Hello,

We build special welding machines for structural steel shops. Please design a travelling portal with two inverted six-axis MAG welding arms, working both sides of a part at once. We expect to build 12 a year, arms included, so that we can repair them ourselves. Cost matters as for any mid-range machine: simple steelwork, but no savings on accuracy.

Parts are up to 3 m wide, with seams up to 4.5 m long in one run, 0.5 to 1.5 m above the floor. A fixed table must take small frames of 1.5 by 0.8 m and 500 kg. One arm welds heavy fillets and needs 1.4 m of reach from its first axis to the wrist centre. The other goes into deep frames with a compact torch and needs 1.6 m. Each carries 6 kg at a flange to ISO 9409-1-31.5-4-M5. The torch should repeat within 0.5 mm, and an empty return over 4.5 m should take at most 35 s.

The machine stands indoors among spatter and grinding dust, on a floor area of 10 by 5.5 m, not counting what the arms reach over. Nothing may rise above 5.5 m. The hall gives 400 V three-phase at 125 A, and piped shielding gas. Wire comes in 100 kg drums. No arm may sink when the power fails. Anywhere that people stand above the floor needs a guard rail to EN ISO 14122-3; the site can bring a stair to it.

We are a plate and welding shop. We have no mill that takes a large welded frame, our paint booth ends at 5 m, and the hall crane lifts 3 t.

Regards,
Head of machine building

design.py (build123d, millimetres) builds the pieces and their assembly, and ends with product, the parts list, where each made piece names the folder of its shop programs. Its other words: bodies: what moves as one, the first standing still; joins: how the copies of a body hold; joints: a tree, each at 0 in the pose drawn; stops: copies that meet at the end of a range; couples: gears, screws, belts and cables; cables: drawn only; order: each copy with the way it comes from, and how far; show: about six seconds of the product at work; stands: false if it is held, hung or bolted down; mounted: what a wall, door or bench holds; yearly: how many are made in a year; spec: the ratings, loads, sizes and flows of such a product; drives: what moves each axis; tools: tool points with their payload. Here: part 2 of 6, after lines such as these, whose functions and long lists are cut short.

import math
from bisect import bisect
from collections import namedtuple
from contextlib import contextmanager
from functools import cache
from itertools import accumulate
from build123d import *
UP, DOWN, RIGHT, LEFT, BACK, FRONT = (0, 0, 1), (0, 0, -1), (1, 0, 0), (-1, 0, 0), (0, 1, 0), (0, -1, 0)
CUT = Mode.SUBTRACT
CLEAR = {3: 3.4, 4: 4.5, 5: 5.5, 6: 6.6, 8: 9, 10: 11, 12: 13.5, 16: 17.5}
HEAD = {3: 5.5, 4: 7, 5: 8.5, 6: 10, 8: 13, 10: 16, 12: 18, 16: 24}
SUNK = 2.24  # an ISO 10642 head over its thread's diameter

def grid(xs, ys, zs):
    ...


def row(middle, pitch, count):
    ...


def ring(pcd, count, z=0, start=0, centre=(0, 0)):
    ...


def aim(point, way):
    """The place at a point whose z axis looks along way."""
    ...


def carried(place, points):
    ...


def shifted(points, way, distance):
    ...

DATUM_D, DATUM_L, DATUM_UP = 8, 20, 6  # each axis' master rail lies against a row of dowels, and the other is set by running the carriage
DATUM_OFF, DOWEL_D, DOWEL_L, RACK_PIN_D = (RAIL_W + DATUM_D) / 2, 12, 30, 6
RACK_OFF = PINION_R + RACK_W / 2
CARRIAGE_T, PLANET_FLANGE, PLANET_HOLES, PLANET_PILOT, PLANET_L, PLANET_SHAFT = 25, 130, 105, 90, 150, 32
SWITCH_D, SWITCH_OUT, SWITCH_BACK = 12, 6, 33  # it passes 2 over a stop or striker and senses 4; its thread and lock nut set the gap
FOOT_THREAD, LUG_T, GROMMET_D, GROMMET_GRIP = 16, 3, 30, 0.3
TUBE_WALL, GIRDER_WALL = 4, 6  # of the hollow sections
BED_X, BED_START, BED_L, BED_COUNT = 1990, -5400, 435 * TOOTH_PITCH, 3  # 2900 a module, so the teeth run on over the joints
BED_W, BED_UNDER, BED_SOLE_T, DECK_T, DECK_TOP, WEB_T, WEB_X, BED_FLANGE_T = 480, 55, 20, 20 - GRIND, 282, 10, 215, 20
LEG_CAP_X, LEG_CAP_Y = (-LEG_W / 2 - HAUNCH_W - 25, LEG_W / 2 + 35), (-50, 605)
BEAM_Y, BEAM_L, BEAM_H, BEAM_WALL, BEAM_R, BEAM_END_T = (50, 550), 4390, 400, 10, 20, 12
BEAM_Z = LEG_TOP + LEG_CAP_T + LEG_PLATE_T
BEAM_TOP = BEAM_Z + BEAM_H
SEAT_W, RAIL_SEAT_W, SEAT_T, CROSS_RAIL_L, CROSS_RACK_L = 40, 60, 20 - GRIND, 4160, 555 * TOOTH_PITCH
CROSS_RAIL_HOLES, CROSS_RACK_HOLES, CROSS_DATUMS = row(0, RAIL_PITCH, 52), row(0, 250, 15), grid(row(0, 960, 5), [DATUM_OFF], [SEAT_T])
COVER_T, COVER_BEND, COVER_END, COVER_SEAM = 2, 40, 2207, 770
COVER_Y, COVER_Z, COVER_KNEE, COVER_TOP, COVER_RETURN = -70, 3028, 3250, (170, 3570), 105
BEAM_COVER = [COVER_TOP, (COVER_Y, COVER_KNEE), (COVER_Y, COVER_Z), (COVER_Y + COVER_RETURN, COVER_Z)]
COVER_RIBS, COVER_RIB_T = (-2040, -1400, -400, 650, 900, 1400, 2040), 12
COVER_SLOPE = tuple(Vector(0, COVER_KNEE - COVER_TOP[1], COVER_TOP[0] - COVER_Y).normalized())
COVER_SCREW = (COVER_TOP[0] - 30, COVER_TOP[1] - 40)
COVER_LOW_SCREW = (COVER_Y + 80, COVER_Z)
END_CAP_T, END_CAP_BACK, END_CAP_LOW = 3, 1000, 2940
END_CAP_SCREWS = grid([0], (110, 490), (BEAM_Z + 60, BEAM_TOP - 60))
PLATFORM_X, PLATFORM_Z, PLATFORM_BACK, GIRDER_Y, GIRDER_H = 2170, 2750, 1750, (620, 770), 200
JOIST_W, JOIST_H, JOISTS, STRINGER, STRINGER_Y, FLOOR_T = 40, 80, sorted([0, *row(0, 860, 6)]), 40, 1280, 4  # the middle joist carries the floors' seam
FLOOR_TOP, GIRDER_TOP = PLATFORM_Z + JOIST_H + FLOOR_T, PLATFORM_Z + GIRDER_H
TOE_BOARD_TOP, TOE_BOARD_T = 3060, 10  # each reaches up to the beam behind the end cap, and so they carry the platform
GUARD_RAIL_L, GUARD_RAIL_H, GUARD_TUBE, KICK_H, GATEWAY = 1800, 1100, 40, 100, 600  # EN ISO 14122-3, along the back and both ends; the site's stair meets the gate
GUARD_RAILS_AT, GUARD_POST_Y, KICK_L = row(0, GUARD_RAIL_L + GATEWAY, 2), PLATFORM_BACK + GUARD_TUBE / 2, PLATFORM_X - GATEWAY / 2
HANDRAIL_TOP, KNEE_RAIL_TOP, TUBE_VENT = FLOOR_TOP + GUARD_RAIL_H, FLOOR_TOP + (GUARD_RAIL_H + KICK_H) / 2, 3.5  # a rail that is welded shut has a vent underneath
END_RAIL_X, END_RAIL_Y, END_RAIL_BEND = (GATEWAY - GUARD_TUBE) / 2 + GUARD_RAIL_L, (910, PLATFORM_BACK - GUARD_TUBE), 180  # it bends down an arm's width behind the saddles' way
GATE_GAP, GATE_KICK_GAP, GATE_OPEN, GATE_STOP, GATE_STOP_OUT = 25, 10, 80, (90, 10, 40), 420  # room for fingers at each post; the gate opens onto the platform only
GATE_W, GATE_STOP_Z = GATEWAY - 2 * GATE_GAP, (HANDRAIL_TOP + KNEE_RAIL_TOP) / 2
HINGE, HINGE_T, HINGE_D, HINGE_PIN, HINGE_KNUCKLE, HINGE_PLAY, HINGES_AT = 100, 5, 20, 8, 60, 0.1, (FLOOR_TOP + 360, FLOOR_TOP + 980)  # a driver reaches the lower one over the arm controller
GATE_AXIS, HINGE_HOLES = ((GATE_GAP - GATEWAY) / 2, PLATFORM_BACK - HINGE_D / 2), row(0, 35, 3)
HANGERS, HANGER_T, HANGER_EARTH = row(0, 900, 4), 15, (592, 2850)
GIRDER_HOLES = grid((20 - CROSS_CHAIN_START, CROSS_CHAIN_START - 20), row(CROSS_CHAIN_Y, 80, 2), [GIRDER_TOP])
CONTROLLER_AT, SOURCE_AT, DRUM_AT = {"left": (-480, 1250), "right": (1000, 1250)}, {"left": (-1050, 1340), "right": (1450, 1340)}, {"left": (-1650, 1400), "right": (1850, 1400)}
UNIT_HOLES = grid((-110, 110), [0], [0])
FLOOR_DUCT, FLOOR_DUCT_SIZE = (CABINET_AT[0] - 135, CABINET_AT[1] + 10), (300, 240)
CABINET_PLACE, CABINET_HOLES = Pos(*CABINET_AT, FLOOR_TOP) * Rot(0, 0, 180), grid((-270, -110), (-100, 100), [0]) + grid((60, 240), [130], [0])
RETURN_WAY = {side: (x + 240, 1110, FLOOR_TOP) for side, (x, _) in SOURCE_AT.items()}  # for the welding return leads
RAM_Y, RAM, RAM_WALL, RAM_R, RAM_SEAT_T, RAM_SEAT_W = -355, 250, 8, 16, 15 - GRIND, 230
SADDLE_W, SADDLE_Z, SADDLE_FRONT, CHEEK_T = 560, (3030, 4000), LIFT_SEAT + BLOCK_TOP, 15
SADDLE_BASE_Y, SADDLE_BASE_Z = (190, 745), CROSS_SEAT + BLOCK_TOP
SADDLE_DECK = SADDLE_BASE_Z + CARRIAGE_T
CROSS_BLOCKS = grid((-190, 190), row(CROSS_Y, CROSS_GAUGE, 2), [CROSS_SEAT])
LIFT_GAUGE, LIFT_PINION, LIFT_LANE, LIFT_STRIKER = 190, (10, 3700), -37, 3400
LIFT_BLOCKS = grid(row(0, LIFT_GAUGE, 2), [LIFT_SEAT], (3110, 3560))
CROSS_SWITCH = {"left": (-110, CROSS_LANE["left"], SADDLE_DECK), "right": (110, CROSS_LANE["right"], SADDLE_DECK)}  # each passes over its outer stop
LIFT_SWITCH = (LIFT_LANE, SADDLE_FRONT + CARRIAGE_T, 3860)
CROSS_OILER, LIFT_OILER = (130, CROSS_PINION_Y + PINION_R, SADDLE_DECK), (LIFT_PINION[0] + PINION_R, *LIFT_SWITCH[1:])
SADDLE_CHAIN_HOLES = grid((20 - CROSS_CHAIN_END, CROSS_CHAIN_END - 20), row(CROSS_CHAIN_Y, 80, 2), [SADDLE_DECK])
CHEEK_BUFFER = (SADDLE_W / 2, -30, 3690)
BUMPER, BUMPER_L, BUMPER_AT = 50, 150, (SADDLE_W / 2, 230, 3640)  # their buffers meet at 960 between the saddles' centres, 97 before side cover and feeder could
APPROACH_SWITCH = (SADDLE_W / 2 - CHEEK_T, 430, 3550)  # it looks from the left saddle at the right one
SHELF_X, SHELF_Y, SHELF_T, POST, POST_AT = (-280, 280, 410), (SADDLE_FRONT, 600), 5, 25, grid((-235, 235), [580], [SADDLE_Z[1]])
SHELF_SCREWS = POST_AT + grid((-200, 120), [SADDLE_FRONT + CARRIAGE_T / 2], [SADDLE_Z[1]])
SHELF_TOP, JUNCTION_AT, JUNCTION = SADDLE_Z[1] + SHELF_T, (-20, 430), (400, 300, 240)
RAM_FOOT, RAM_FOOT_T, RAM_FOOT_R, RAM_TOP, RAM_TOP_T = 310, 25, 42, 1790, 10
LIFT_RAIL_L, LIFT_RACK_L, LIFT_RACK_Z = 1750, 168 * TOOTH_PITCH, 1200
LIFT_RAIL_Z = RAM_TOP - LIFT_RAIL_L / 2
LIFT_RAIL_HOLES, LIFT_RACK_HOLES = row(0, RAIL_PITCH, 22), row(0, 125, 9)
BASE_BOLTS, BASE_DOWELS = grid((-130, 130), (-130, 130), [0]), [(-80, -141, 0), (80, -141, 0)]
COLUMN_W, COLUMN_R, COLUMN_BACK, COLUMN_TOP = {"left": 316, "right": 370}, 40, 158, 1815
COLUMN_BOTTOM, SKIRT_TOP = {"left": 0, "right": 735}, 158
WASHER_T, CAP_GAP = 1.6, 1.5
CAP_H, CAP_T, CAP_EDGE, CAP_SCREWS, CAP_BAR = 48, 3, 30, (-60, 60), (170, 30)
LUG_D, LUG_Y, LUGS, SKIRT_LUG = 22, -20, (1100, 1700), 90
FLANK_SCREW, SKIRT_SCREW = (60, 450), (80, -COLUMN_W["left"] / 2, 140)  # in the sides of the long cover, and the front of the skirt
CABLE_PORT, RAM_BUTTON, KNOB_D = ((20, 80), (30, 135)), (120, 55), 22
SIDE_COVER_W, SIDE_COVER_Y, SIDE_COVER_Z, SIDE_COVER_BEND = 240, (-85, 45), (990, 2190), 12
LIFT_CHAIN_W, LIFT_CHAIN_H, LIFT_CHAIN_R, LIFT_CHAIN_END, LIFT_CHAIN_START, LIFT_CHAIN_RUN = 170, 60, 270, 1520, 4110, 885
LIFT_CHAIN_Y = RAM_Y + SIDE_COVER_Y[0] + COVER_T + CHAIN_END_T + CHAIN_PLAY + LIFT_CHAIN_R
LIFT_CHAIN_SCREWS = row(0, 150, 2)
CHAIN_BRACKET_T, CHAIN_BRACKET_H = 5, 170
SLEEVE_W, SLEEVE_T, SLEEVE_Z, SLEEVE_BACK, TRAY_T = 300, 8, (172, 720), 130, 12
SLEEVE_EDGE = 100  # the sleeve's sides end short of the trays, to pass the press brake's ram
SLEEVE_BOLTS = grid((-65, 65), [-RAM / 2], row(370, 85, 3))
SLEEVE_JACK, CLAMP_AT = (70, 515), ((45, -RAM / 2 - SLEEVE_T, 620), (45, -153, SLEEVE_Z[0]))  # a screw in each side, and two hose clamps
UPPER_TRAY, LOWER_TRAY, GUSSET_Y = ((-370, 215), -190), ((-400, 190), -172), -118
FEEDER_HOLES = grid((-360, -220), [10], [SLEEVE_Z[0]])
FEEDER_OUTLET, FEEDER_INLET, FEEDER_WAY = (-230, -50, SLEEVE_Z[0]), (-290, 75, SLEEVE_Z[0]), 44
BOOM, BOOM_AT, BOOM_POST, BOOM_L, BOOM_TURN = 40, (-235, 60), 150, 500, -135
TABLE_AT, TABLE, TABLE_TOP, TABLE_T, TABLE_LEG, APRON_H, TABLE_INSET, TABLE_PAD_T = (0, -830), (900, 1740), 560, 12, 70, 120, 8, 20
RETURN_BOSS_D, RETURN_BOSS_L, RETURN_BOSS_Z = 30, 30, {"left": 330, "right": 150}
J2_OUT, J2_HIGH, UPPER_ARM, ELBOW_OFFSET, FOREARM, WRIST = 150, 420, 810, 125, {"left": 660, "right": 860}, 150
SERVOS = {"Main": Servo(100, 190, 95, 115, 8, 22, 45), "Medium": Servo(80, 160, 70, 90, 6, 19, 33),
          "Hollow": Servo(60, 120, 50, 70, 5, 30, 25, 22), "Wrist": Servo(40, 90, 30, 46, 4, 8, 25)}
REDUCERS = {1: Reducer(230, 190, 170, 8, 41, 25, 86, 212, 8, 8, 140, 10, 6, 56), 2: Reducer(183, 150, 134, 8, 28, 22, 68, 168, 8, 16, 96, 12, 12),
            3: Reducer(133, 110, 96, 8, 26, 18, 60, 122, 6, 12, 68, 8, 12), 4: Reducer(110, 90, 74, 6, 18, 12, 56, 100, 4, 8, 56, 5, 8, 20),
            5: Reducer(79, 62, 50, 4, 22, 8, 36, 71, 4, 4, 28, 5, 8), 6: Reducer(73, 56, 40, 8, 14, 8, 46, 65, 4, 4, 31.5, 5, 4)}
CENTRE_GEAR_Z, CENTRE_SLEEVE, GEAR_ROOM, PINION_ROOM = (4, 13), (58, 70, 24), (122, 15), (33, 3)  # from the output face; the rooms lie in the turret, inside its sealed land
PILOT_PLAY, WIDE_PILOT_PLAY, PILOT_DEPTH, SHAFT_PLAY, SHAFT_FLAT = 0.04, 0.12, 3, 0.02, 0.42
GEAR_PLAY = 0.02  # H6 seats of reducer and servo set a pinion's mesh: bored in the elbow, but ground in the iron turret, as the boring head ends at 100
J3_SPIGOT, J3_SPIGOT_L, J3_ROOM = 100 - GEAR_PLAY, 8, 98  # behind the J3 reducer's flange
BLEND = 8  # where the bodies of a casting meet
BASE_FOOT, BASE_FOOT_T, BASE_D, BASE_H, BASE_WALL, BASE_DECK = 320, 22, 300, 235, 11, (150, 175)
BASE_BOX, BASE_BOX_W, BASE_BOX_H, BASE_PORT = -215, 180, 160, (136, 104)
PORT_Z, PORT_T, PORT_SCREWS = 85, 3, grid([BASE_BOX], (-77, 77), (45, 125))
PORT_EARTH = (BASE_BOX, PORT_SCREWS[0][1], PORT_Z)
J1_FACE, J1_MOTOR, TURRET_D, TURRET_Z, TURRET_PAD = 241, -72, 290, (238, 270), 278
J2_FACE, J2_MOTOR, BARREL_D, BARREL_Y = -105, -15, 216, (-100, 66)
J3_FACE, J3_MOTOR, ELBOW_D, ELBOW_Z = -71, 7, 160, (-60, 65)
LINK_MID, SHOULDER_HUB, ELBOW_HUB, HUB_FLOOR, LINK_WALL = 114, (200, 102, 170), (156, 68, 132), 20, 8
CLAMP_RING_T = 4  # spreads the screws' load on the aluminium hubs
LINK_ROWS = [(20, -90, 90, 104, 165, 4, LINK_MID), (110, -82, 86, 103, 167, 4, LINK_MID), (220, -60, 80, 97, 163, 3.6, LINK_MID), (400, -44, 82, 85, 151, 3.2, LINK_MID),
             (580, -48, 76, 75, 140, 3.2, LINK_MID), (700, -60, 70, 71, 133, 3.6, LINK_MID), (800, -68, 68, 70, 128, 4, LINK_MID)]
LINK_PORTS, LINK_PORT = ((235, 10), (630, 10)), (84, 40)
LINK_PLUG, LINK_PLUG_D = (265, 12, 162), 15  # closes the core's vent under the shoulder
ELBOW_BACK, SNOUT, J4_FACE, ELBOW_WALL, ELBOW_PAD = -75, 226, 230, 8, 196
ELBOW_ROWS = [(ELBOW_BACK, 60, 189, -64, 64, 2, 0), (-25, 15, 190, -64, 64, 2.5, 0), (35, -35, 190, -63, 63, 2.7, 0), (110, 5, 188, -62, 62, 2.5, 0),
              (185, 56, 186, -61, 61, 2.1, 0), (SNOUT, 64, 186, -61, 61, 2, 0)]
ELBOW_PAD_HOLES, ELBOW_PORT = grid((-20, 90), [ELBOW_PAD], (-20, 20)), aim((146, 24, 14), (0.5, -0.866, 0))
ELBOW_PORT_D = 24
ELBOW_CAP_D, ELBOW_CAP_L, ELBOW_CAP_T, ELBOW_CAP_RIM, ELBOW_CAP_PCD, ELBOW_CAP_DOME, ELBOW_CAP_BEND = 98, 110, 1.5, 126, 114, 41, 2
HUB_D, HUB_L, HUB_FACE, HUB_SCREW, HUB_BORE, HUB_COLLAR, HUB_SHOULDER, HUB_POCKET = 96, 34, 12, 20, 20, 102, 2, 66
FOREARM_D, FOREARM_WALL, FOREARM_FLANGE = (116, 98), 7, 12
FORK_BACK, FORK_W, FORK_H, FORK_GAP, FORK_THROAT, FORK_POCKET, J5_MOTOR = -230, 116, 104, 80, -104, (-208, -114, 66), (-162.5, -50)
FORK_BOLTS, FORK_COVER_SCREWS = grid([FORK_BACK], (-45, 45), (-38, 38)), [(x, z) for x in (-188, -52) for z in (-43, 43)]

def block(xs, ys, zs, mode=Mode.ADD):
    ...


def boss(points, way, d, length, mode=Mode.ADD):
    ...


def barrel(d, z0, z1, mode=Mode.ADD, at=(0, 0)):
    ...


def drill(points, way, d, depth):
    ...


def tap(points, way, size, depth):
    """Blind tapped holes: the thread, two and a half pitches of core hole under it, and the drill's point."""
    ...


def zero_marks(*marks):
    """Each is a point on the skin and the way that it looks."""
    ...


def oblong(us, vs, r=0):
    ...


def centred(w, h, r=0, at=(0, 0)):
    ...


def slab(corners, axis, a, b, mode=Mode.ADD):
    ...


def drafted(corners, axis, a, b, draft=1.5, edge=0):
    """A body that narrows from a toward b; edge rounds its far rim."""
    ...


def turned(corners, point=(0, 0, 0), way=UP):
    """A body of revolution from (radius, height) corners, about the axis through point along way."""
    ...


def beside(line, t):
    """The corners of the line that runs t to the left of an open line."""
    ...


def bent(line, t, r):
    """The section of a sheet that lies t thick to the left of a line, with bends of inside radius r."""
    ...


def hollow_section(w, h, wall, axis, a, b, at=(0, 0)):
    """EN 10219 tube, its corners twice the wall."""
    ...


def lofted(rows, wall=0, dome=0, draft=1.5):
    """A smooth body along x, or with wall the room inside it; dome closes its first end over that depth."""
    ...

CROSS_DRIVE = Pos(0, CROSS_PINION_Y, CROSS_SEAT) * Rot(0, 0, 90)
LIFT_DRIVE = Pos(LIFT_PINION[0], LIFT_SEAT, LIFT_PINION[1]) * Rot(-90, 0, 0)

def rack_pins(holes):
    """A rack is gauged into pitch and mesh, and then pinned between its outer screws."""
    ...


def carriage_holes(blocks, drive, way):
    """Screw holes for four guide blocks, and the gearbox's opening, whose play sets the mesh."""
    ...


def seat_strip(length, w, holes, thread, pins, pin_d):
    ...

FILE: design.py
CROSS_RACK_PINS = grid(rack_pins(CROSS_RACK_HOLES), [0], [SEAT_T])


def make_rail_seat():
    return seat_strip(CROSS_RAIL_L, RAIL_SEAT_W, CROSS_RAIL_HOLES, 8, CROSS_DATUMS, DATUM_D)


def make_rack_seat():
    return seat_strip(CROSS_RACK_L, SEAT_W, CROSS_RACK_HOLES, 6, CROSS_RACK_PINS, RACK_PIN_D)


def make_cover_rib():
    top, knee, low, end = beside(BEAM_COVER, COVER_T)
    tip = (top[0] - 6, top[1] - 8)
    with BuildPart() as part:
        slab([tip, (*knee, COVER_BEND), (*low, COVER_BEND), (BEAM_Y[0], end[1]), (BEAM_Y[0], BEAM_TOP, BEAM_R), (tip[0], BEAM_TOP)], "x", -COVER_RIB_T / 2, COVER_RIB_T / 2)
        tap(shifted([(0, *COVER_SCREW)], COVER_SLOPE, -COVER_T), COVER_SLOPE, 6, 12)
        tap(shifted([(0, *COVER_LOW_SCREW)], UP, COVER_T), DOWN, 6, 12)
    return part.part


def make_platform_hanger():
    with BuildPart() as part:
        slab([(BEAM_Y[1], BEAM_TOP - 50), (BEAM_Y[1], BEAM_Z), (BEAM_Y[1] + 20, PLATFORM_Z + 20), (GIRDER_Y[0], PLATFORM_Z + 20), (GIRDER_Y[0], BEAM_TOP - 120)], "x", -HANGER_T / 2, HANGER_T / 2)
        drill([(HANGER_T / 2, *HANGER_EARTH)], RIGHT, 8, HANGER_T)
    return part.part


def make_platform_girder():
    with BuildPart() as part:
        hollow_section(GIRDER_Y[1] - GIRDER_Y[0], GIRDER_H, GIRDER_WALL, "x", -PLATFORM_X, PLATFORM_X, (sum(GIRDER_Y) / 2, PLATFORM_Z + GIRDER_H / 2))
        drill(GIRDER_HOLES, UP, 6, GIRDER_WALL)
    return part.part


def make_platform_joist():
    with BuildPart() as part:
        hollow_section(JOIST_W, JOIST_H, TUBE_WALL, "y", GIRDER_Y[1], PLATFORM_BACK - JOIST_W, (0, PLATFORM_Z + JOIST_H / 2))
    return part.part


def make_platform_edge():
    with BuildPart() as part:
        hollow_section(JOIST_W, JOIST_H, TUBE_WALL, "x", -PLATFORM_X, PLATFORM_X, (PLATFORM_BACK - JOIST_W / 2, PLATFORM_Z + JOIST_H / 2))
    return part.part


def make_platform_stringer():
    with BuildPart() as part:
        hollow_section(STRINGER, STRINGER, TUBE_WALL, "x", -PLATFORM_X, PLATFORM_X, (STRINGER_Y, PLATFORM_Z - STRINGER / 2))
    return part.part


def make_toe_board():
    low, high = BEAM_Z + BEAM_R, BEAM_TOP - BEAM_R
    with BuildPart() as part:
        slab([(GIRDER_Y[0], PLATFORM_Z), (PLATFORM_BACK, PLATFORM_Z), (PLATFORM_BACK, TOE_BOARD_TOP, 20), (END_CAP_BACK, TOE_BOARD_TOP, 100), (GIRDER_Y[0] + 40, high, 40), (BEAM_Y[1], high),
              (BEAM_Y[1], low), (GIRDER_Y[0], low, 20)], "x", 0, TOE_BOARD_T)
    return part.part


def hinge_screws(x=0):
    return grid([x], [PLATFORM_BACK], [z + dz for z in HINGES_AT for dz in HINGE_HOLES])


def guard_upright(foot, hinged=False):
    with BuildPart() as part:
        hollow_section(GUARD_TUBE, GUARD_TUBE, TUBE_WALL, "z", foot, HANDRAIL_TOP, (0, GUARD_POST_Y))
        if hinged:
            drill(hinge_screws(), FRONT, 5, TUBE_WALL)
    return part.part


def make_guard_post():
    return guard_upright(PLATFORM_Z)


def make_guard_rail():
    with BuildPart() as part:
        hollow_section(GUARD_TUBE, GUARD_TUBE, TUBE_WALL, "x", *row(0, GUARD_RAIL_L, 2), (PLATFORM_BACK - GUARD_TUBE / 2, -GUARD_TUBE / 2))
    return part.part


def make_kick_plate():
    with BuildPart() as part:
        block(row(0, KICK_L, 2), (PLATFORM_BACK - FLOOR_T, PLATFORM_BACK), (FLOOR_TOP, FLOOR_TOP + KICK_H))
    return part.part


def make_end_rail():  # handrail and front post in one
    (front, back), level = END_RAIL_Y, HANDRAIL_TOP - GUARD_TUBE / 2
    with BuildPart() as part:
        with BuildLine() as middle:
            FilletPolyline((0, front, FLOOR_TOP), (0, front, level), (0, back, level), radius=END_RAIL_BEND)
        with BuildSketch(Plane(origin=(0, front, FLOOR_TOP))):
            RectangleRounded(GUARD_TUBE, GUARD_TUBE, 2 * TUBE_WALL)
            offset(amount=-TUBE_WALL, mode=CUT)
        sweep(path=middle.line)
        drill([(0, (front + back) / 2, HANDRAIL_TOP - GUARD_TUBE)], DOWN, TUBE_VENT, TUBE_WALL)
    return part.part


def make_end_knee_rail():
    front, back = END_RAIL_Y
    with BuildPart() as part:
        hollow_section(GUARD_TUBE, GUARD_TUBE, TUBE_WALL, "y", front + GUARD_TUBE / 2, back, (0, KNEE_RAIL_TOP - GUARD_TUBE / 2))
        drill([(0, (front + back) / 2, KNEE_RAIL_TOP - GUARD_TUBE)], DOWN, TUBE_VENT, TUBE_WALL)
    return part.part


def make_rail_stay():  # a web from the end rail's foot to the toe board and the joist under it
    with BuildPart() as part:
        block((END_RAIL_X + GUARD_TUBE / 2, PLATFORM_X), row(0, TOE_BOARD_T, 2), (FLOOR_TOP, TOE_BOARD_TOP))
    return part.part


def make_hinge_post():
    return guard_upright(PLATFORM_Z, hinged=True)


def make_hinge_stile():
    return guard_upright(FLOOR_TOP + GATE_KICK_GAP, hinged=True)


def make_gate_stile():
    return guard_upright(FLOOR_TOP + GATE_KICK_GAP)


def make_gate_bar():
    with BuildPart() as part:
        hollow_section(GUARD_TUBE, GUARD_TUBE, TUBE_WALL, "x", *row(0, GATE_W - 2 * GUARD_TUBE, 2), (GUARD_POST_Y, -GUARD_TUBE / 2))
        drill([(0, GUARD_POST_Y, -GUARD_TUBE)], DOWN, TUBE_VENT, TUBE_WALL)
    return part.part


def make_gate_kick_plate():
    with BuildPart() as part:
        block(row(0, GATEWAY - 2 * GATE_KICK_GAP, 2), (PLATFORM_BACK - FLOOR_T, PLATFORM_BACK), (FLOOR_TOP + GATE_KICK_GAP, FLOOR_TOP + GATE_KICK_GAP + KICK_H))
    return part.part


def make_gate_stop():
    length, t, h = GATE_STOP
    with BuildPart() as part:
        block(row(0, length, 2), (-t, 0), (0, h))
    return part.part


def hinge_flap(side, zs):
    """From the pin's axis to one side of the gap, with its screw holes."""
    face = (HINGE_D / 2 - HINGE_T, HINGE_D / 2)
    block((side * GATE_GAP / 2, side * HINGE / 2), face, row(0, HINGE, 2))
    for ends in zs:
        barrel(HINGE_D, *ends)
        block((0, side * GATE_GAP / 2), face, ends)
    drill(grid([side * (GATE_GAP + GUARD_TUBE) / 2], face[:1], HINGE_HOLES), FRONT, CLEAR[5], HINGE_T)


def make_post_hinge_half():  # the closing spring lies inside the barrel
    with BuildPart() as part:
        hinge_flap(-1, [(end * (HINGE_KNUCKLE + HINGE_PLAY) / 2, end * HINGE / 2) for end in (-1, 1)])
        barrel(HINGE_PIN, *row(0, HINGE, 2))
    return part.part


def make_gate_hinge_half():
    with BuildPart() as part:
        hinge_flap(1, [row(0, HINGE_KNUCKLE, 2)])
        barrel(HINGE_PIN + HINGE_PLAY, *row(0, HINGE, 2), CUT)
    return part.part


def unit_holes(at, z):
    return carried(Pos(*at, z), UNIT_HOLES)


def platform_floor(side, xs, units, duct=False):
    with BuildPart() as part:
        block(xs, (GIRDER_Y[1], PLATFORM_BACK), (FLOOR_TOP - FLOOR_T, FLOOR_TOP))
        drill([p for at in units for p in unit_holes(at, FLOOR_TOP)], UP, CLEAR[8], FLOOR_T)
        drill([RETURN_WAY[side]], UP, GROMMET_D, FLOOR_T)
        if duct:
            slab(centred(*FLOOR_DUCT_SIZE, 10, FLOOR_DUCT), "z", PLATFORM_Z, FLOOR_TOP, CUT)
            drill(carried(CABINET_PLACE, CABINET_HOLES), UP, CLEAR[8], FLOOR_T)
    return part.part


def make_left_floor():
    return platform_floor("left", (-PLATFORM_X, 0), [CONTROLLER_AT["left"], SOURCE_AT["left"], DRUM_AT["left"]])


def make_right_floor():
    return platform_floor("right", (0, PLATFORM_X), [CONTROLLER_AT["right"], SOURCE_AT["right"], DRUM_AT["right"]], duct=True)


def cover_screws(x0=-COVER_END, x1=COVER_END):
    """At the top of each rib, and underneath where no leg is in the way."""
    ribs = [x for x in COVER_RIBS if x0 < x < x1]
    return [(x, *COVER_SCREW) for x in ribs], [(x, *COVER_LOW_SCREW) for x in ribs if abs(x) < BED_X + LEG_CAP_X[0]]


def beam_cover(x0, x1):
    upper, lower = cover_screws(x0, x1)
    with BuildPart() as part:
        slab(bent(BEAM_COVER, COVER_T, COVER_BEND), "x", x0, x1)
        drill(upper, COVER_SLOPE, CLEAR[6], COVER_T)
        drill(lower, DOWN, CLEAR[6], COVER_T)
    return part.part


def make_long_beam_cover():
    return beam_cover(-COVER_END, COVER_SEAM)


def make_short_beam_cover():
    return beam_cover(COVER_SEAM, COVER_END)


def make_beam_end_cap():
    with BuildPart() as part:
        slab([(*COVER_TOP, 40), (COVER_Y, COVER_KNEE, COVER_BEND + COVER_T), (COVER_Y, BEAM_Z - 10, COVER_BEND), (LEG_CAP_Y[1], BEAM_Z - 10), (LEG_CAP_Y[1] + 60, END_CAP_LOW),
              (END_CAP_BACK, END_CAP_LOW, 10), (END_CAP_BACK, COVER_TOP[1], 10)], "x", 0, END_CAP_T)
        drill(END_CAP_SCREWS, LEFT, CLEAR[6], END_CAP_T)
    return part.part


# Saddles
def make_saddle_front():
    with BuildPart() as part:
        slab(oblong(row(0, SADDLE_W, 2), SADDLE_Z), "y", SADDLE_FRONT, SADDLE_FRONT + CARRIAGE_T)
        for x, z in ((-195, 3340), (195, 3340), (-180, 3790), (180, 3790)):
            slab(centred(70, 240, 30, (x, z)), "y", SADDLE_FRONT, 0, CUT)
        carriage_holes(LIFT_BLOCKS, LIFT_DRIVE, BACK)
        drill([LIFT_SWITCH], BACK, SWITCH_D, CARRIAGE_T)
        drill([LIFT_OILER], BACK, 10, CARRIAGE_T)
        tap(SHELF_SCREWS[2:], UP, 8, 18)
    return part.part


def make_saddle_base():
    with BuildPart() as part:
        slab(oblong(row(0, SADDLE_W, 2), SADDLE_BASE_Y), "z", SADDLE_BASE_Z, SADDLE_DECK)
        slab(centred(240, 110, 25, (0, 660)), "z", SADDLE_BASE_Z, SADDLE_DECK, CUT)
        carriage_holes(CROSS_BLOCKS, CROSS_DRIVE, UP)
        drill(SADDLE_CHAIN_HOLES, UP, CLEAR[6], CARRIAGE_T)
        drill(CROSS_SWITCH.values(), UP, SWITCH_D, CARRIAGE_T)
        drill([CROSS_OILER], UP, 10, CARRIAGE_T)
    return part.part


def make_saddle_cheek():
    front, hook = SADDLE_FRONT + CARRIAGE_T, COVER_Y - 15
    with BuildPart() as part:
        slab([(front, SADDLE_Z[0]), (hook, SADDLE_Z[0], 10), (hook, COVER_KNEE + 8, 60), (COVER_TOP[0] - 5, COVER_TOP[1] + 22, 20), (SADDLE_BASE_Y[0] + 10, COVER_TOP[1] + 22, 12), (SADDLE_BASE_Y[0] + 10, SADDLE_DECK),
              (690, SADDLE_DECK), (690, 3700, 40), (130, 3770, 300), (-70, SADDLE_Z[1] - 20, 20), (front, SADDLE_Z[1] - 20)], "x", -CHEEK_T / 2, CHEEK_T / 2)
        drill([(CHEEK_T / 2, 120, 3680), (CHEEK_T / 2, 330, 3630), (CHEEK_T / 2, 530, 3615)], RIGHT, 90, CHEEK_T)
        drill([(CHEEK_T / 2, -70, 3850)], RIGHT, 36, CHEEK_T)
        drill([(CHEEK_T / 2, *CHEEK_BUFFER[1:])], RIGHT, 10, CHEEK_T)
        drill([(CHEEK_T / 2, *APPROACH_SWITCH[1:])], RIGHT, SWITCH_D, CHEEK_T)
    return part.part


def make_bumper():
    with BuildPart() as part:
        block(row(0, BUMPER, 2), row(0, BUMPER, 2), (0, BUMPER_L))
        tap([(0, 0, BUMPER_L)], UP, 10, 20)
    return part.part

def make_shelf_post():
    with BuildPart() as part:
        block(row(0, POST, 2), row(0, POST, 2), (SADDLE_DECK - SADDLE_Z[1], 0))
        tap([(0, 0, 0)], UP, 8, 18)
    return part.part


def make_saddle_shelf():
    with BuildPart() as part:
        slab([(SHELF_X[0], SHELF_Y[0], 10), (160, SHELF_Y[0], 10), (160, -30, 20), (SHELF_X[2], -30, 10), (SHELF_X[2], 180, 20), (SHELF_X[1], 260, 40), (SHELF_X[1], SHELF_Y[1], 10),
              (SHELF_X[0], SHELF_Y[1], 10)], "z", SADDLE_Z[1], SHELF_TOP)
        slab(oblong((195, 380), (54, 150), 15), "z", SADDLE_Z[1], SHELF_TOP, CUT)
        slab(centred(320, 90, 20, (JUNCTION_AT[0], JUNCTION_AT[1] + 85)), "z", SADDLE_Z[1], SHELF_TOP, CUT)
        drill(SHELF_SCREWS + unit_holes(JUNCTION_AT, SADDLE_Z[1]), DOWN, CLEAR[8], SHELF_T)
    return part.part


CHAIN_BRACKET_Y = LIFT_CHAIN_Y + LIFT_CHAIN_R - LIFT_CHAIN_H


def make_chain_bracket():
    with BuildPart() as part:
        slab(bent([(CHAIN_BRACKET_Y - 70, SHELF_TOP), (CHAIN_BRACKET_Y, SHELF_TOP), (CHAIN_BRACKET_Y, SHELF_TOP + CHAIN_BRACKET_H)], CHAIN_BRACKET_T, 6), "x", -LIFT_CHAIN_W / 2 - 5, LIFT_CHAIN_W / 2 + 5)
        drill(grid(LIFT_CHAIN_SCREWS, [CHAIN_BRACKET_Y], [LIFT_CHAIN_START - 20]), BACK, CLEAR[6], CHAIN_BRACKET_T)
    return part.part


# Rams and their covers
def make_ram_tube():
    with BuildPart() as part:
        hollow_section(RAM, RAM, RAM_WALL, "z", RAM_FOOT_T, RAM_TOP)
        drill(SLEEVE_BOLTS, FRONT, 8, RAM_WALL)
    return part.part


def make_ram_foot():
    with BuildPart() as part:
        slab(centred(RAM_FOOT, RAM_FOOT, RAM_FOOT_R), "z", 0, RAM_FOOT_T)
        barrel(150, 0, RAM_FOOT_T, CUT)
        drill(BASE_BOLTS, DOWN, 16, RAM_FOOT_T)
        drill(BASE_DOWELS, DOWN, DOWEL_D, RAM_FOOT_T)
    return part.part


def make_ram_top():
    with BuildPart() as part:
        slab(centred(RAM - 8, RAM - 8, RAM_R), "z", RAM_TOP, RAM_TOP + RAM_TOP_T)
        drill([(0, 70, RAM_TOP)], DOWN, 30, RAM_TOP_T)
    return part.part


RAM_SEAT = RAM / 2 + RAM_SEAT_T
RAM_RAIL_SCREWS = shifted(grid(row(0, LIFT_GAUGE, 2), [RAM_SEAT], LIFT_RAIL_HOLES), UP, LIFT_RAIL_Z)
RAM_RACK_SCREWS = shifted(grid([LIFT_PINION[0] + RACK_OFF], [RAM_SEAT], LIFT_RACK_HOLES), UP, LIFT_RACK_Z)
RAM_RACK_PINS = shifted(grid([LIFT_PINION[0] + RACK_OFF], [RAM_SEAT], rack_pins(LIFT_RACK_HOLES)), UP, LIFT_RACK_Z)
RAM_DATUMS = grid([DATUM_OFF - LIFT_GAUGE / 2], [RAM_SEAT], row(LIFT_RAIL_Z, 800, 3))


def make_ram_seat():
    with BuildPart() as part:
        block(row(0, RAM_SEAT_W, 2), (RAM / 2, RAM_SEAT), row(LIFT_RAIL_Z, LIFT_RAIL_L, 2))
        drill(RAM_RAIL_SCREWS, BACK, 8, RAM_SEAT_T)
        drill(RAM_RACK_SCREWS, BACK, 6, RAM_SEAT_T)
        drill(RAM_RACK_PINS, BACK, RACK_PIN_D, RAM_SEAT_T)
        drill(RAM_DATUMS, BACK, DATUM_D, RAM_SEAT_T)
    return part.part


CAP_UNDER = COLUMN_TOP + CAP_H - CAP_T


def make_cap_bar():
    with BuildPart() as part:
        block(row(0, CAP_BAR[0], 2), row(0, CAP_BAR[1], 2), (RAM_TOP + RAM_TOP_T, CAP_UNDER))
        tap(grid(CAP_SCREWS, [0], [CAP_UNDER]), UP, 6, 14)
    return part.part


def lug_length(side):
    return (COLUMN_W[side] - RAM) / 2 - COVER_T


def cover_lug(side):
    with BuildPart() as part:
        barrel(LUG_D, -lug_length(side), 0)
        tap([(0, 0, 0)], UP, 6, 13)
    return part.part


def make_short_lug():
    return cover_lug("left")


def make_long_lug():
    return cover_lug("right")


def column_sheet(side, z0, z1, lugs, port=False, button=False, flanks=False):
    half = COLUMN_W[side] / 2
    with BuildPart() as part:
        slab(bent([(-half, COLUMN_BACK), (-half, -half), (half, -half), (half, COLUMN_BACK)], COVER_T, COLUMN_R), "z", z0, z1)
        drill(grid([half], [LUG_Y], lugs), RIGHT, CLEAR[6], COVER_T)
        drill(grid([-half], [LUG_Y], lugs), LEFT, CLEAR[6], COVER_T)
        if port:
            slab(oblong(*CABLE_PORT, 15), "x", 0, half, CUT)
        if button:
            drill([(half, *RAM_BUTTON)], RIGHT, KNOB_D + 0.5, COVER_T)
            drill([SKIRT_SCREW], FRONT, CLEAR[6], COVER_T)
        if flanks:
            drill([(half, *FLANK_SCREW)], RIGHT, CLEAR[6], 2 * half)
    return part.part


def make_long_column_cover():
    return column_sheet("left", COLUMN_BOTTOM["left"], COLUMN_TOP, (SKIRT_LUG, *LUGS), port=True, flanks=True)


def make_short_column_cover():
    return column_sheet("right", COLUMN_BOTTOM["right"], COLUMN_TOP, LUGS)


def make_column_skirt():
    return column_sheet("left", 0, SKIRT_TOP, [SKIRT_LUG], port=True, button=True)


def cap_form(side, inset=0):
    half = COLUMN_W[side] / 2 - CAP_GAP - inset
    return drafted(oblong((-half, half), (-half, COLUMN_BACK - inset), COLUMN_R + COVER_T - inset), "z", COLUMN_TOP + CAP_GAP, COLUMN_TOP + CAP_H - inset, 4, CAP_EDGE - inset)


def column_cap(side):
    with BuildPart() as part:
        add(cap_form(side))
        add(cap_form(side, CAP_T), mode=CUT)
        drill(grid(CAP_SCREWS, [0], [CAP_UNDER]), DOWN, CLEAR[6], CAP_T)
    return part.part


def make_narrow_cap():
    return column_cap("left")


def make_wide_cap():
    return column_cap("right")


SIDE_COVER_SCREWS = grid([SIDE_COVER_W / 2 + x for x in LIFT_CHAIN_SCREWS], SIDE_COVER_Y[:1], [LIFT_CHAIN_END - 20])


def make_side_cover():
    front, back = SIDE_COVER_Y
    with BuildPart() as part:
        slab(bent([(0, back), (0, front), (SIDE_COVER_W, front), (SIDE_COVER_W, back)], COVER_T, SIDE_COVER_BEND), "z", *SIDE_COVER_Z)
        drill(grid([0], [LUG_Y], LUGS), LEFT, CLEAR[6], COVER_T)
        drill(grid([SIDE_COVER_W], [LUG_Y], LUGS), RIGHT, 14, COVER_T)  # for the driver
        drill(SIDE_COVER_SCREWS, FRONT, CLEAR[6], COVER_T)
    return part.part


# Feeder bracket and boom on the right ram
SLEEVE_FRONT = -RAM / 2 - SLEEVE_T


def make_bracket_sleeve():
    half = SLEEVE_W / 2
    with BuildPart() as part:
        slab(bent([(-half, SLEEVE_EDGE), (-half, SLEEVE_FRONT), (half, SLEEVE_FRONT), (half, SLEEVE_EDGE)], SLEEVE_T, 10), "z", *SLEEVE_Z)
        drill(SLEEVE_BOLTS, BACK, CLEAR[8], SLEEVE_T)
        drill([(half, *SLEEVE_JACK)], RIGHT, 8, SLEEVE_W)
        drill(CLAMP_AT[:1], FRONT, 6, SLEEVE_T)
    return part.part


def tray_outline(xs, front):
    gap = RAM / 2 + 3
    return [(xs[0], front, 20), (xs[1], front, 50), (xs[1], SLEEVE_BACK + 8, 10), (gap, SLEEVE_BACK + 8), (gap, -RAM / 2 - 2, 10), (-gap, -RAM / 2 - 2, 10), (-gap, SLEEVE_BACK + 8), (xs[0], SLEEVE_BACK + 8, 20)]


def make_upper_tray():
    with BuildPart() as part:
        slab(tray_outline(*UPPER_TRAY), "z", SLEEVE_Z[1], SLEEVE_Z[1] + TRAY_T)
    return part.part


def make_lower_tray():
    with BuildPart() as part:
        slab(tray_outline(*LOWER_TRAY), "z", SLEEVE_Z[0] - TRAY_T, SLEEVE_Z[0])
        drill(FEEDER_HOLES, UP, CLEAR[8], TRAY_T)
        drill(CLAMP_AT[1:], UP, 6, TRAY_T)
        drill([FEEDER_OUTLET, FEEDER_INLET], UP, FEEDER_WAY, TRAY_T)
    return part.part


def gusset(w, h):
    with BuildPart() as part:
        slab([(0, 0), (w, 0), (w, 25), (15, h), (0, h)], "y", -SLEEVE_T / 2, SLEEVE_T / 2)
    return part.part


def make_large_gusset():
    return gusset(190, 130)


def make_small_gusset():
    return gusset(55, 130)


def make_bracket_rib():
    with BuildPart() as part:
        slab([(SLEEVE_FRONT, SLEEVE_Z[0]), (SLEEVE_FRONT, SLEEVE_Z[1]), (UPPER_TRAY[1] + 4, SLEEVE_Z[1]), (UPPER_TRAY[1] + 4, 520, 40), (LOWER_TRAY[1] + 10, 470, 40), (LOWER_TRAY[1] + 10, SLEEVE_Z[0])], "x", -TRAY_T / 2, TRAY_T / 2)
    return part.part


def make_boom_post():
    with BuildPart() as part:
        hollow_section(BOOM, BOOM, TUBE_WALL, "z", 0, BOOM_POST)
    return part.part


BOOM_HOOK = (BOOM_L - 70, 0, BOOM_POST)


def make_boom():
    with BuildPart() as part:
        hollow_section(BOOM, BOOM, TUBE_WALL, "x", -30, BOOM_L - 30, (0, BOOM_POST + BOOM / 2))
        drill([BOOM_HOOK], DOWN, CLEAR[8], TUBE_WALL)
    return part.part


# Table
TABLE_LEG_AT = [size / 2 - TABLE_INSET - TABLE_LEG / 2 for size in TABLE]
TABLE_UNDER = TABLE_TOP - TABLE_T


def make_table_top():
    with BuildPart() as part:
        slab(centred(*TABLE, 10), "z", TABLE_UNDER, TABLE_TOP)
    return part.part


def make_table_leg():
    with BuildPart() as part:
        hollow_section(TABLE_LEG, TABLE_LEG, TUBE_WALL, "z", BED_UNDER + TABLE_PAD_T, TABLE_UNDER)
    return part.part


def apron(half):
    with BuildPart() as part:
        hollow_section(60, APRON_H, TUBE_WALL, "x", TABLE_LEG / 2 - half, half - TABLE_LEG / 2, (0, TABLE_UNDER - APRON_H / 2))
    return part.part


def make_short_apron():
    return apron(TABLE_LEG_AT[0])


def make_long_apron():
    return apron(TABLE_LEG_AT[1])


def make_table_pad():
    with BuildPart() as part:
        slab(centred(TABLE_LEG, TABLE_LEG, 8), "z", BED_UNDER, BED_UNDER + TABLE_PAD_T)
        barrel(FOOT_THREAD, BED_UNDER, TABLE_UNDER, CUT)
    return part.part


def make_return_boss():
    with BuildPart() as part:
        barrel(RETURN_BOSS_D, -RETURN_BOSS_L, 0)
        tap([(0, 0, 0)], UP, 10, 16)
    return part.part


# Arm castings. Each has a skin, the cored room inside it, and then its machined seats
def case_holes(joint, z=0):
    r = REDUCERS[joint]
    return ring(r.pcd, r.count, z, 180 / r.count)


def output_holes(joint, z=0):
    r = REDUCERS[joint]
    return ring(r.out_pcd, r.out_count, z, 180 / r.out_count)


def servo_holes(kind, z=0):
    return ring(SERVOS[kind].pcd, 4, z, 45)


def seat_depth(joint):
    """From a reducer's output face back to the rear of its flange."""
    return REDUCERS[joint].front + REDUCERS[joint].thick


def recess(place, d, depth, lead=0.6):
    """A round seat below the place's xy plane, with a lead-in chamfer."""
    add(turned([(0, 0), (d / 2 + lead, 0), (d / 2, -lead), (d / 2, -depth), (0, -depth)]).moved(place), mode=CUT)


def pilot_d(d):
    """The seat of a spigot that sets no mesh: bored up to the main servo's size, and milled and so wider above."""
    return d + (PILOT_PLAY if d <= SERVOS["Main"].pilot else WIDE_PILOT_PLAY)


def pilot(place, d, depth):
    recess(place, pilot_d(d), depth)


def gear_pilot(place, d, depth):
    recess(place, d + GEAR_PLAY, depth)


def normal(place):
    return tuple(Plane(place).z_dir)


ZERO_MARKS = {"base": [((0, BASE_D / 2 - 4.5, BASE_H - 10), BACK)],
              "turret": [((0, TURRET_D / 2, TURRET_Z[0] + 10), BACK), ((J2_OUT + BARREL_D / 2 - 2.5, BARREL_Y[0] + 12, J2_HIGH), RIGHT)],
              "link": [((0, -SHOULDER_HUB[0] / 2, LINK_MID - 4), FRONT), ((UPPER_ARM, ELBOW_HUB[0] / 2 - 1, ELBOW_HUB[1] + 10), BACK)],
              "elbow": [((2 - ELBOW_D / 2, 0, ELBOW_Z[1] - 10), LEFT), ((SNOUT - 8, ELBOW_ROWS[-1][2], 0), BACK)],
              "forearm": [((J4_FACE + 7, 0, FOREARM_D[0] / 2), UP)], "fork": [((0, -49, FORK_H / 2), UP)], "wrist": [((0, -18, 56), UP)]}
BASE_ROOM_D, BASE_SPOT, BASE_EYES, TURRET_EYES = BASE_D - 2 * BASE_WALL, 30, grid((-100, 100), (-146, 146), [0]), grid([0], (-118, 118), TURRET_Z[:1])  # lifting threads


@cache
def base_skin():
    with BuildPart() as part:
        add(turned([(0, 0), (BASE_D / 2, 0), (BASE_D / 2 - 4.5, BASE_H), (0, BASE_H)]))
        add(drafted(oblong((BASE_BOX - 5, -80), row(0, BASE_BOX_W + 8, 2), 10), "z", 0, BASE_BOX_H, 1.5, 8))
        fillet(part.edges(Select.NEW).filter_by(lambda edge: edge.center().Z > 1), BLEND)
        add(turned([(0, 0), (BASE_D / 2 + 8, 0), (BASE_D / 2 + 7, BASE_FOOT_T + 1), (BASE_D / 2 - 3, BASE_FOOT_T + 11), (0, BASE_FOOT_T + 11)]))
        add(drafted(centred(BASE_FOOT, BASE_FOOT, 32), "z", 0, BASE_FOOT_T, 2, 4))
        block((BASE_BOX - 10, BASE_BOX), row(0, BASE_FOOT, 2), (0, BASE_H), CUT)
    return part.part


@cache
def base_room():
    r = BASE_ROOM_D / 2
    with BuildPart() as part:
        add(turned([(0, -10), (r - 6, -10), (r - 6, 14), (r, 26), (r - 3, BASE_DECK[0], 12), (REDUCERS[1].body / 2 - 4, BASE_DECK[0]), (REDUCERS[1].body / 2 - 4, BASE_DECK[1] + 3),
                    (r - 5, BASE_DECK[1] + 3, 6), (r - 4, BASE_H + 10), (0, BASE_H + 10)]))
        slab(centred(*BASE_PORT, 10, (0, PORT_Z)), "x", BASE_BOX - 10, -80)
    return part.part


def make_arm_base():
    with BuildPart() as part:
        add(base_skin())
        add(base_room(), mode=CUT)
        barrel(REDUCERS[1].flange + 8, BASE_DECK[1], BASE_H, CUT)
        pilot(Pos(0, 0, BASE_DECK[1]), REDUCERS[1].body, BASE_DECK[1] - BASE_DECK[0] + 1)
        drill(case_holes(1, BASE_DECK[1]), UP, 8, BASE_DECK[1] - BASE_DECK[0])
        drill(BASE_BOLTS, DOWN, CLEAR[16], BASE_FOOT_T)
        boss(shifted(BASE_BOLTS, UP, BASE_FOOT_T - 2), UP, BASE_SPOT, 4, CUT)
        drill([(-y, -x, z) for x, y, z in BASE_DOWELS], DOWN, DOWEL_D, 16)
        drill(BASE_EYES, DOWN, 8, BASE_FOOT_T)
        tap([*PORT_SCREWS, PORT_EARTH], LEFT, 5, 10)
        zero_marks(*ZERO_MARKS["base"])
    return part.part


J2_SEAT = aim((J2_OUT, J2_FACE + seat_depth(2), J2_HIGH), FRONT)
J2_MOTOR_SEAT = aim((J2_OUT, J2_MOTOR, J2_HIGH), BACK)
J1_MOTOR_SEAT = Pos(J1_MOTOR, 0, TURRET_PAD)
J2_WELL, J2_MOTOR_WELL = REDUCERS[2].flange + 6, 150


@cache
def turret_skin():
    r, neck = BARREL_D / 2, [(38, TURRET_Z[1] - 14), (122, TURRET_Z[1] - 14), (128, 296, 20), (205, 345), (J2_OUT, J2_HIGH), (52, 400)]
    with BuildPart() as part:
        add(drafted(neck, "y", 0, -72, 2, 5))
        add(drafted(neck, "y", 0, 58, 2, 5))
        add(turned([(0, TURRET_Z[0]), (TURRET_D / 2, TURRET_Z[0]), (TURRET_D / 2, TURRET_Z[1] - 6, 7), (0, TURRET_Z[1])]))
        fillet(part.edges(Select.NEW), BLEND)
        add(turned([(0, TURRET_Z[1] - 12), (60, TURRET_Z[1] - 12), (56, TURRET_PAD), (0, TURRET_PAD)], (J1_MOTOR, 0, 0)))
        add(turned([(0, BARREL_Y[0]), (r - 3, BARREL_Y[0], 4), (r, 0), (r - 2, 24), (r - 8, 30), (r - 10, BARREL_Y[1], 14), (0, BARREL_Y[1])], (J2_OUT, 0, J2_HIGH), BACK))
    return part.part


@cache
def motor_well():
    return turned([(0, J2_MOTOR + 3), (83, J2_MOTOR + 3, 6), (86, BARREL_Y[1] + 10), (0, BARREL_Y[1] + 10)], (J2_OUT, 0, J2_HIGH), BACK)


@cache
def neck_pocket(mouth=58, floor=-50):
    return drafted([(54, 278, 8), (112, 278, 8), (114, 312, 8), (60, 352, 5)], "y", mouth, floor, 1.5, 2)


def make_arm_turret():
    main, medium = SERVOS["Main"], SERVOS["Medium"]
    with BuildPart() as part:
        add(turret_skin())
        add([motor_well(), neck_pocket()], mode=CUT)
        gear_pilot(aim((0, 0, TURRET_Z[0]), DOWN), REDUCERS[1].out, J1_FACE - TURRET_Z[0])
        barrel(GEAR_ROOM[0], J1_FACE, J1_FACE + GEAR_ROOM[1], CUT)
        barrel(REDUCERS[1].bore, TURRET_Z[0], TURRET_PAD, CUT)
        tap(output_holes(1, J1_FACE), DOWN, 10, 16)
        drill(TURRET_EYES, DOWN, 8, TURRET_Z[1] - TURRET_Z[0])
        gear_pilot(J1_MOTOR_SEAT, medium.pilot, PILOT_DEPTH + 1)
        barrel(PINION_ROOM[0], J1_FACE + PINION_ROOM[1], TURRET_PAD, CUT, (J1_MOTOR, 0))
        tap(carried(J1_MOTOR_SEAT, servo_holes("Medium")), UP, medium.bolt, 14)
        boss([J2_SEAT.position], FRONT, J2_WELL, 60, CUT)
        gear_pilot(J2_SEAT, REDUCERS[2].body, REDUCERS[2].length - seat_depth(2) + 2)
        tap(carried(J2_SEAT, case_holes(2)), FRONT, 8, 16)
        boss([J2_MOTOR_SEAT.position], BACK, J2_MOTOR_WELL, 10, CUT)
        gear_pilot(J2_MOTOR_SEAT, main.pilot, PILOT_DEPTH + 1)
        drill([J2_MOTOR_SEAT.position], BACK, 40, 30)
        drill(carried(J2_MOTOR_SEAT, servo_holes("Main")), BACK, main.bolt, 20)
        zero_marks(*ZERO_MARKS["turret"])
    return part.part


# Upper arm and elbow: x along the link, z along the joint axes toward the upper arm's side
LINK_HUBS = ((2, 0, SHOULDER_HUB, -J2_FACE), (3, UPPER_ARM, ELBOW_HUB, -J3_FACE))


@cache
def link_skin():
    with BuildPart() as part:
        add(lofted(LINK_ROWS))
        for _, x, (d, inner, outer), _ in LINK_HUBS:
            add(turned([(0, inner), (d / 2 - 1.2, inner), (d / 2, LINK_MID), (d / 2 - 3, outer, 14), (0, outer)], (x, 0, 0)))
    return part.part


HUB_STOCK, GREASE_WAY = 2, 22


@cache
def shoulder_hollow():
    return drafted([(-78, -112, 70), (215, 0, 26), (-78, 112, 70)], "z", SHOULDER_HUB[2] + 4, HUB_FLOOR + HUB_STOCK - J2_FACE, 5, 6)


@cache
def elbow_hollow():
    floor = HUB_FLOOR + HUB_STOCK - J3_FACE
    return turned([(0, floor), (54, floor, 6), (58, ELBOW_HUB[2] + 4), (0, ELBOW_HUB[2] + 4)], (UPPER_ARM, 0, 0))


@cache
def link_room():
    with BuildPart() as part:
        add(lofted(LINK_ROWS, LINK_WALL))
        block((180, UPPER_ARM - 78), (-200, 200), (0, 200), Mode.INTERSECT)
        for at in LINK_PORTS:
            slab(centred(*LINK_PORT, 18, at), "z", 50, LINK_MID + 5)
    return part.part


def clamp_seat(joint):
    r = REDUCERS[joint]
    return r.out_pcd + HEAD[r.out_bolt] + 6


def make_upper_arm():
    with BuildPart() as part:
        add(link_skin())
        add([shoulder_hollow(), elbow_hollow()], mode=CUT)
        add(link_room(), mode=CUT)
        for joint, x, (_, inner, _), face in LINK_HUBS:
            r = REDUCERS[joint]
            pilot(aim((x, 0, inner), DOWN), r.out, face - inner)
            barrel(clamp_seat(joint), face + HUB_FLOOR, face + HUB_FLOOR + 5, CUT, (x, 0))
            drill(shifted(output_holes(joint, face), RIGHT, x), DOWN, CLEAR[r.out_bolt], HUB_FLOOR)
            drill([(x, 0, face)], DOWN, GREASE_WAY, HUB_FLOOR)
        drill([LINK_PLUG], UP, LINK_PLUG_D, 2 * LINK_WALL)
        zero_marks(*ZERO_MARKS["link"])
    return part.part


def clamp_ring(joint):
    r, outside = REDUCERS[joint], clamp_seat(joint) - 1
    with BuildPart() as part:
        barrel(outside, 0, CLAMP_RING_T)
        barrel(2 * r.out_pcd - outside, 0, CLAMP_RING_T, CUT)
        drill(output_holes(joint), DOWN, CLEAR[r.out_bolt], CLAMP_RING_T)
    return part.part


def make_shoulder_ring():
    return clamp_ring(2)


def make_elbow_ring():
    return clamp_ring(3)


J3_SEAT, J3_MOTOR_SEAT = Pos(0, 0, -J3_FACE - seat_depth(3)), aim((0, 0, -J3_MOTOR), DOWN)
J4_SEAT, ELBOW_CAP_SEAT = aim((J4_FACE - seat_depth(4), ELBOW_OFFSET, 0), RIGHT), aim((ELBOW_BACK, ELBOW_OFFSET, 0), LEFT)
J3_WELL, J3_MOTOR_WELL, J3_PINION_WAY, J4_WELL = REDUCERS[3].flange + 5, 112, 34, REDUCERS[4].flange + 3
ELBOW_CAP_SCREWS = ring(ELBOW_CAP_PCD, 4, 0, 45)


@cache
def elbow_skin():
    r = ELBOW_D / 2
    with BuildPart() as part:
        add(lofted(ELBOW_ROWS))
        add(turned([(0, ELBOW_Z[0] - 6), (r - 4, ELBOW_Z[0] - 6, 8), (r, 0), (r - 2, ELBOW_Z[1], 3), (0, ELBOW_Z[1])]))
        fillet(part.edges(Select.NEW), BLEND)
        add([drafted(oblong((-34, 104), (170, ELBOW_PAD + 2), 4), "z", 0, 32 * way, 1.5) for way in (1, -1)])
        fillet(part.edges(Select.NEW).filter_by(lambda edge: abs(edge.center().Z) > 1), BLEND / 2)
        block((-50, 120), (ELBOW_PAD, ELBOW_PAD + 10), (-50, 50), CUT)
    return part.part


@cache
def elbow_room():
    with BuildPart() as part:
        add(lofted(ELBOW_ROWS, ELBOW_WALL))
        block((ELBOW_BACK + 16, J4_FACE - seat_depth(4) - 18), (-200, 300), (-100, 100), Mode.INTERSECT)
        barrel(ELBOW_D - 6, -100, 100, CUT)
        boss([(ELBOW_BACK - 10, ELBOW_OFFSET, 0)], RIGHT, ELBOW_CAP_D - 12, 40)
        boss([(SNOUT + 10, ELBOW_OFFSET, 0)], LEFT, REDUCERS[4].body - 6, 70)
    return part.part


@cache
def elbow_motor_well():
    return turned([(0, -J3_MOTOR - 3), (62, -J3_MOTOR - 3, 5), (65, ELBOW_Z[0] - 10), (0, ELBOW_Z[0] - 10)])


def make_elbow_housing():
    medium = SERVOS["Medium"]
    with BuildPart() as part:
        add(elbow_skin())
        add(elbow_room(), mode=CUT)
        add(elbow_motor_well(), mode=CUT)
        boss([J3_SEAT.position], UP, J3_WELL, 60, CUT)
        gear_pilot(J3_SEAT, J3_SPIGOT, J3_SPIGOT_L + 1)
        drill([J3_SEAT.position], UP, J3_ROOM, REDUCERS[3].length - seat_depth(3) + 2)
        tap(carried(J3_SEAT, case_holes(3)), UP, 6, 14)
        boss([J3_MOTOR_SEAT.position], DOWN, J3_MOTOR_WELL, 10, CUT)
        gear_pilot(J3_MOTOR_SEAT, medium.pilot, PILOT_DEPTH + 1)
        drill([J3_MOTOR_SEAT.position], DOWN, J3_PINION_WAY, 30)
        drill(carried(J3_MOTOR_SEAT, servo_holes("Medium")), DOWN, medium.bolt, 16)
        boss([J4_SEAT.position], RIGHT, J4_WELL, 40, CUT)
        pilot(J4_SEAT, REDUCERS[4].body, 22)
        tap(carried(J4_SEAT, case_holes(4)), RIGHT, 4, 10)
        tap(carried(ELBOW_CAP_SEAT, ELBOW_CAP_SCREWS), LEFT, 4, 9)
        tap(ELBOW_PAD_HOLES, BACK, 6, 9.5)
        drill([ELBOW_PORT.position], normal(ELBOW_PORT), ELBOW_PORT_D, 32)
        zero_marks(*ZERO_MARKS["elbow"])
    return part.part


def make_elbow_cap():
    r, t = ELBOW_CAP_D / 2, ELBOW_CAP_T
    with BuildPart() as part:
        add(turned([(0, ELBOW_CAP_L), (r, ELBOW_CAP_L, ELBOW_CAP_DOME), (r, 0, ELBOW_CAP_BEND + t), (ELBOW_CAP_RIM / 2, 0), (ELBOW_CAP_RIM / 2, t), (r + t, t, ELBOW_CAP_BEND),
                    (r + t, ELBOW_CAP_L + t, ELBOW_CAP_DOME + t), (0, ELBOW_CAP_L + t)]))
        drill(ELBOW_CAP_SCREWS, DOWN, CLEAR[4], t)
    return part.part


# Forearm and wrist: x along the forearm, y along the fifth axis
RADIAL = (UP, BACK, DOWN, FRONT)


def make_forearm_hub():
    r, seat, bore, collar, pocket = (d / 2 for d in (HUB_D - PILOT_PLAY, REDUCERS[4].out + PILOT_PLAY, HUB_BORE, HUB_COLLAR, HUB_POCKET))
    with BuildPart() as part:
        add(turned([(bore, 0), (seat, 0), (seat, 0.5 - PILOT_DEPTH), (seat + 0.5, -PILOT_DEPTH), (collar, -PILOT_DEPTH), (collar, HUB_SHOULDER), (r, HUB_SHOULDER), (r, HUB_L - 1), (r - 1, HUB_L),
                    (pocket, HUB_L), (pocket, HUB_FACE), (bore, HUB_FACE)]))
        drill(output_holes(4), DOWN, CLEAR[5], HUB_FACE)
        for way in (RIGHT, BACK, LEFT, FRONT):
            drill(shifted([(0, 0, HUB_SCREW)], way, HUB_D / 2), way, 6, 16)
    return part.part


FOREARM_START, FOREARM_SPOT, SUNK_HEAD = J4_FACE + HUB_SHOULDER, FOREARM_D[0] / 2 - 0.6, round(SUNK * 6, 2)


def forearm_end(side):
    return FOREARM[side] + FORK_BACK


@cache
def forearm_skin(side):
    end, (root, tip) = forearm_end(side), FOREARM_D
    with BuildPart() as part:
        add(turned([(0, FOREARM_START), (root / 2, FOREARM_START), (root / 2, FOREARM_START + 45, 200), (tip / 2, end - FOREARM_FLANGE - 20, 100), (tip / 2, end - 1), (0, end - 1)], way=RIGHT))
        slab([(-FORK_W / 2 - 1, 0), (-FORK_W / 2, -FORK_H / 2, 14), (FORK_W / 2, -FORK_H / 2, 14), (FORK_W / 2 + 1, 0), (FORK_W / 2, FORK_H / 2, 14), (-FORK_W / 2, FORK_H / 2, 14)], "x", end - FOREARM_FLANGE, end)
    return part.part


@cache
def forearm_room(side):
    end, (root, tip) = forearm_end(side), FOREARM_D
    return turned([(0, FOREARM_START - 10), (HUB_D / 2 - 3, FOREARM_START - 10), (HUB_D / 2 - 3, FOREARM_START + 36), (root / 2 - FOREARM_WALL - 2, FOREARM_START + 50), (tip / 2 - FOREARM_WALL, end - 35),
                   (34, end - 16), (34, end + 10), (0, end + 10)], way=RIGHT)


FORK_PILOT, HUB_SEAT = 74, 49


def forearm_tube(side):
    with BuildPart() as part:
        add(forearm_skin(side))
        add(forearm_room(side), mode=CUT)
        recess(aim((FOREARM_START, 0, 0), LEFT), HUB_D, HUB_SEAT)
        pilot(aim((forearm_end(side), 0, 0), RIGHT), FORK_PILOT, PILOT_DEPTH + 1)
        for way in RADIAL:
            spot, = shifted([(J4_FACE + HUB_SCREW, 0, 0)], way, FOREARM_SPOT)
            add(turned([(0, -12), (CLEAR[6] / 2, -12), (CLEAR[6] / 2, (CLEAR[6] - SUNK_HEAD) / 2), (SUNK_HEAD / 2 + 1, 1), (0, 1)], spot, way), mode=CUT)
        drill(shifted(FORK_BOLTS, RIGHT, FOREARM[side]), RIGHT, CLEAR[6], FOREARM_FLANGE + 3)
        zero_marks(*ZERO_MARKS["forearm"])
    return part.part


def make_short_forearm():
    return forearm_tube("left")


def make_long_forearm():
    return forearm_tube("right")


J5_SEAT, J5_MOTOR_SEAT, TRUNNION_SEAT = aim((0, -FORK_W / 2, 0), FRONT), aim((*J5_MOTOR, 0), BACK), aim((0, FORK_W / 2, 0), BACK)
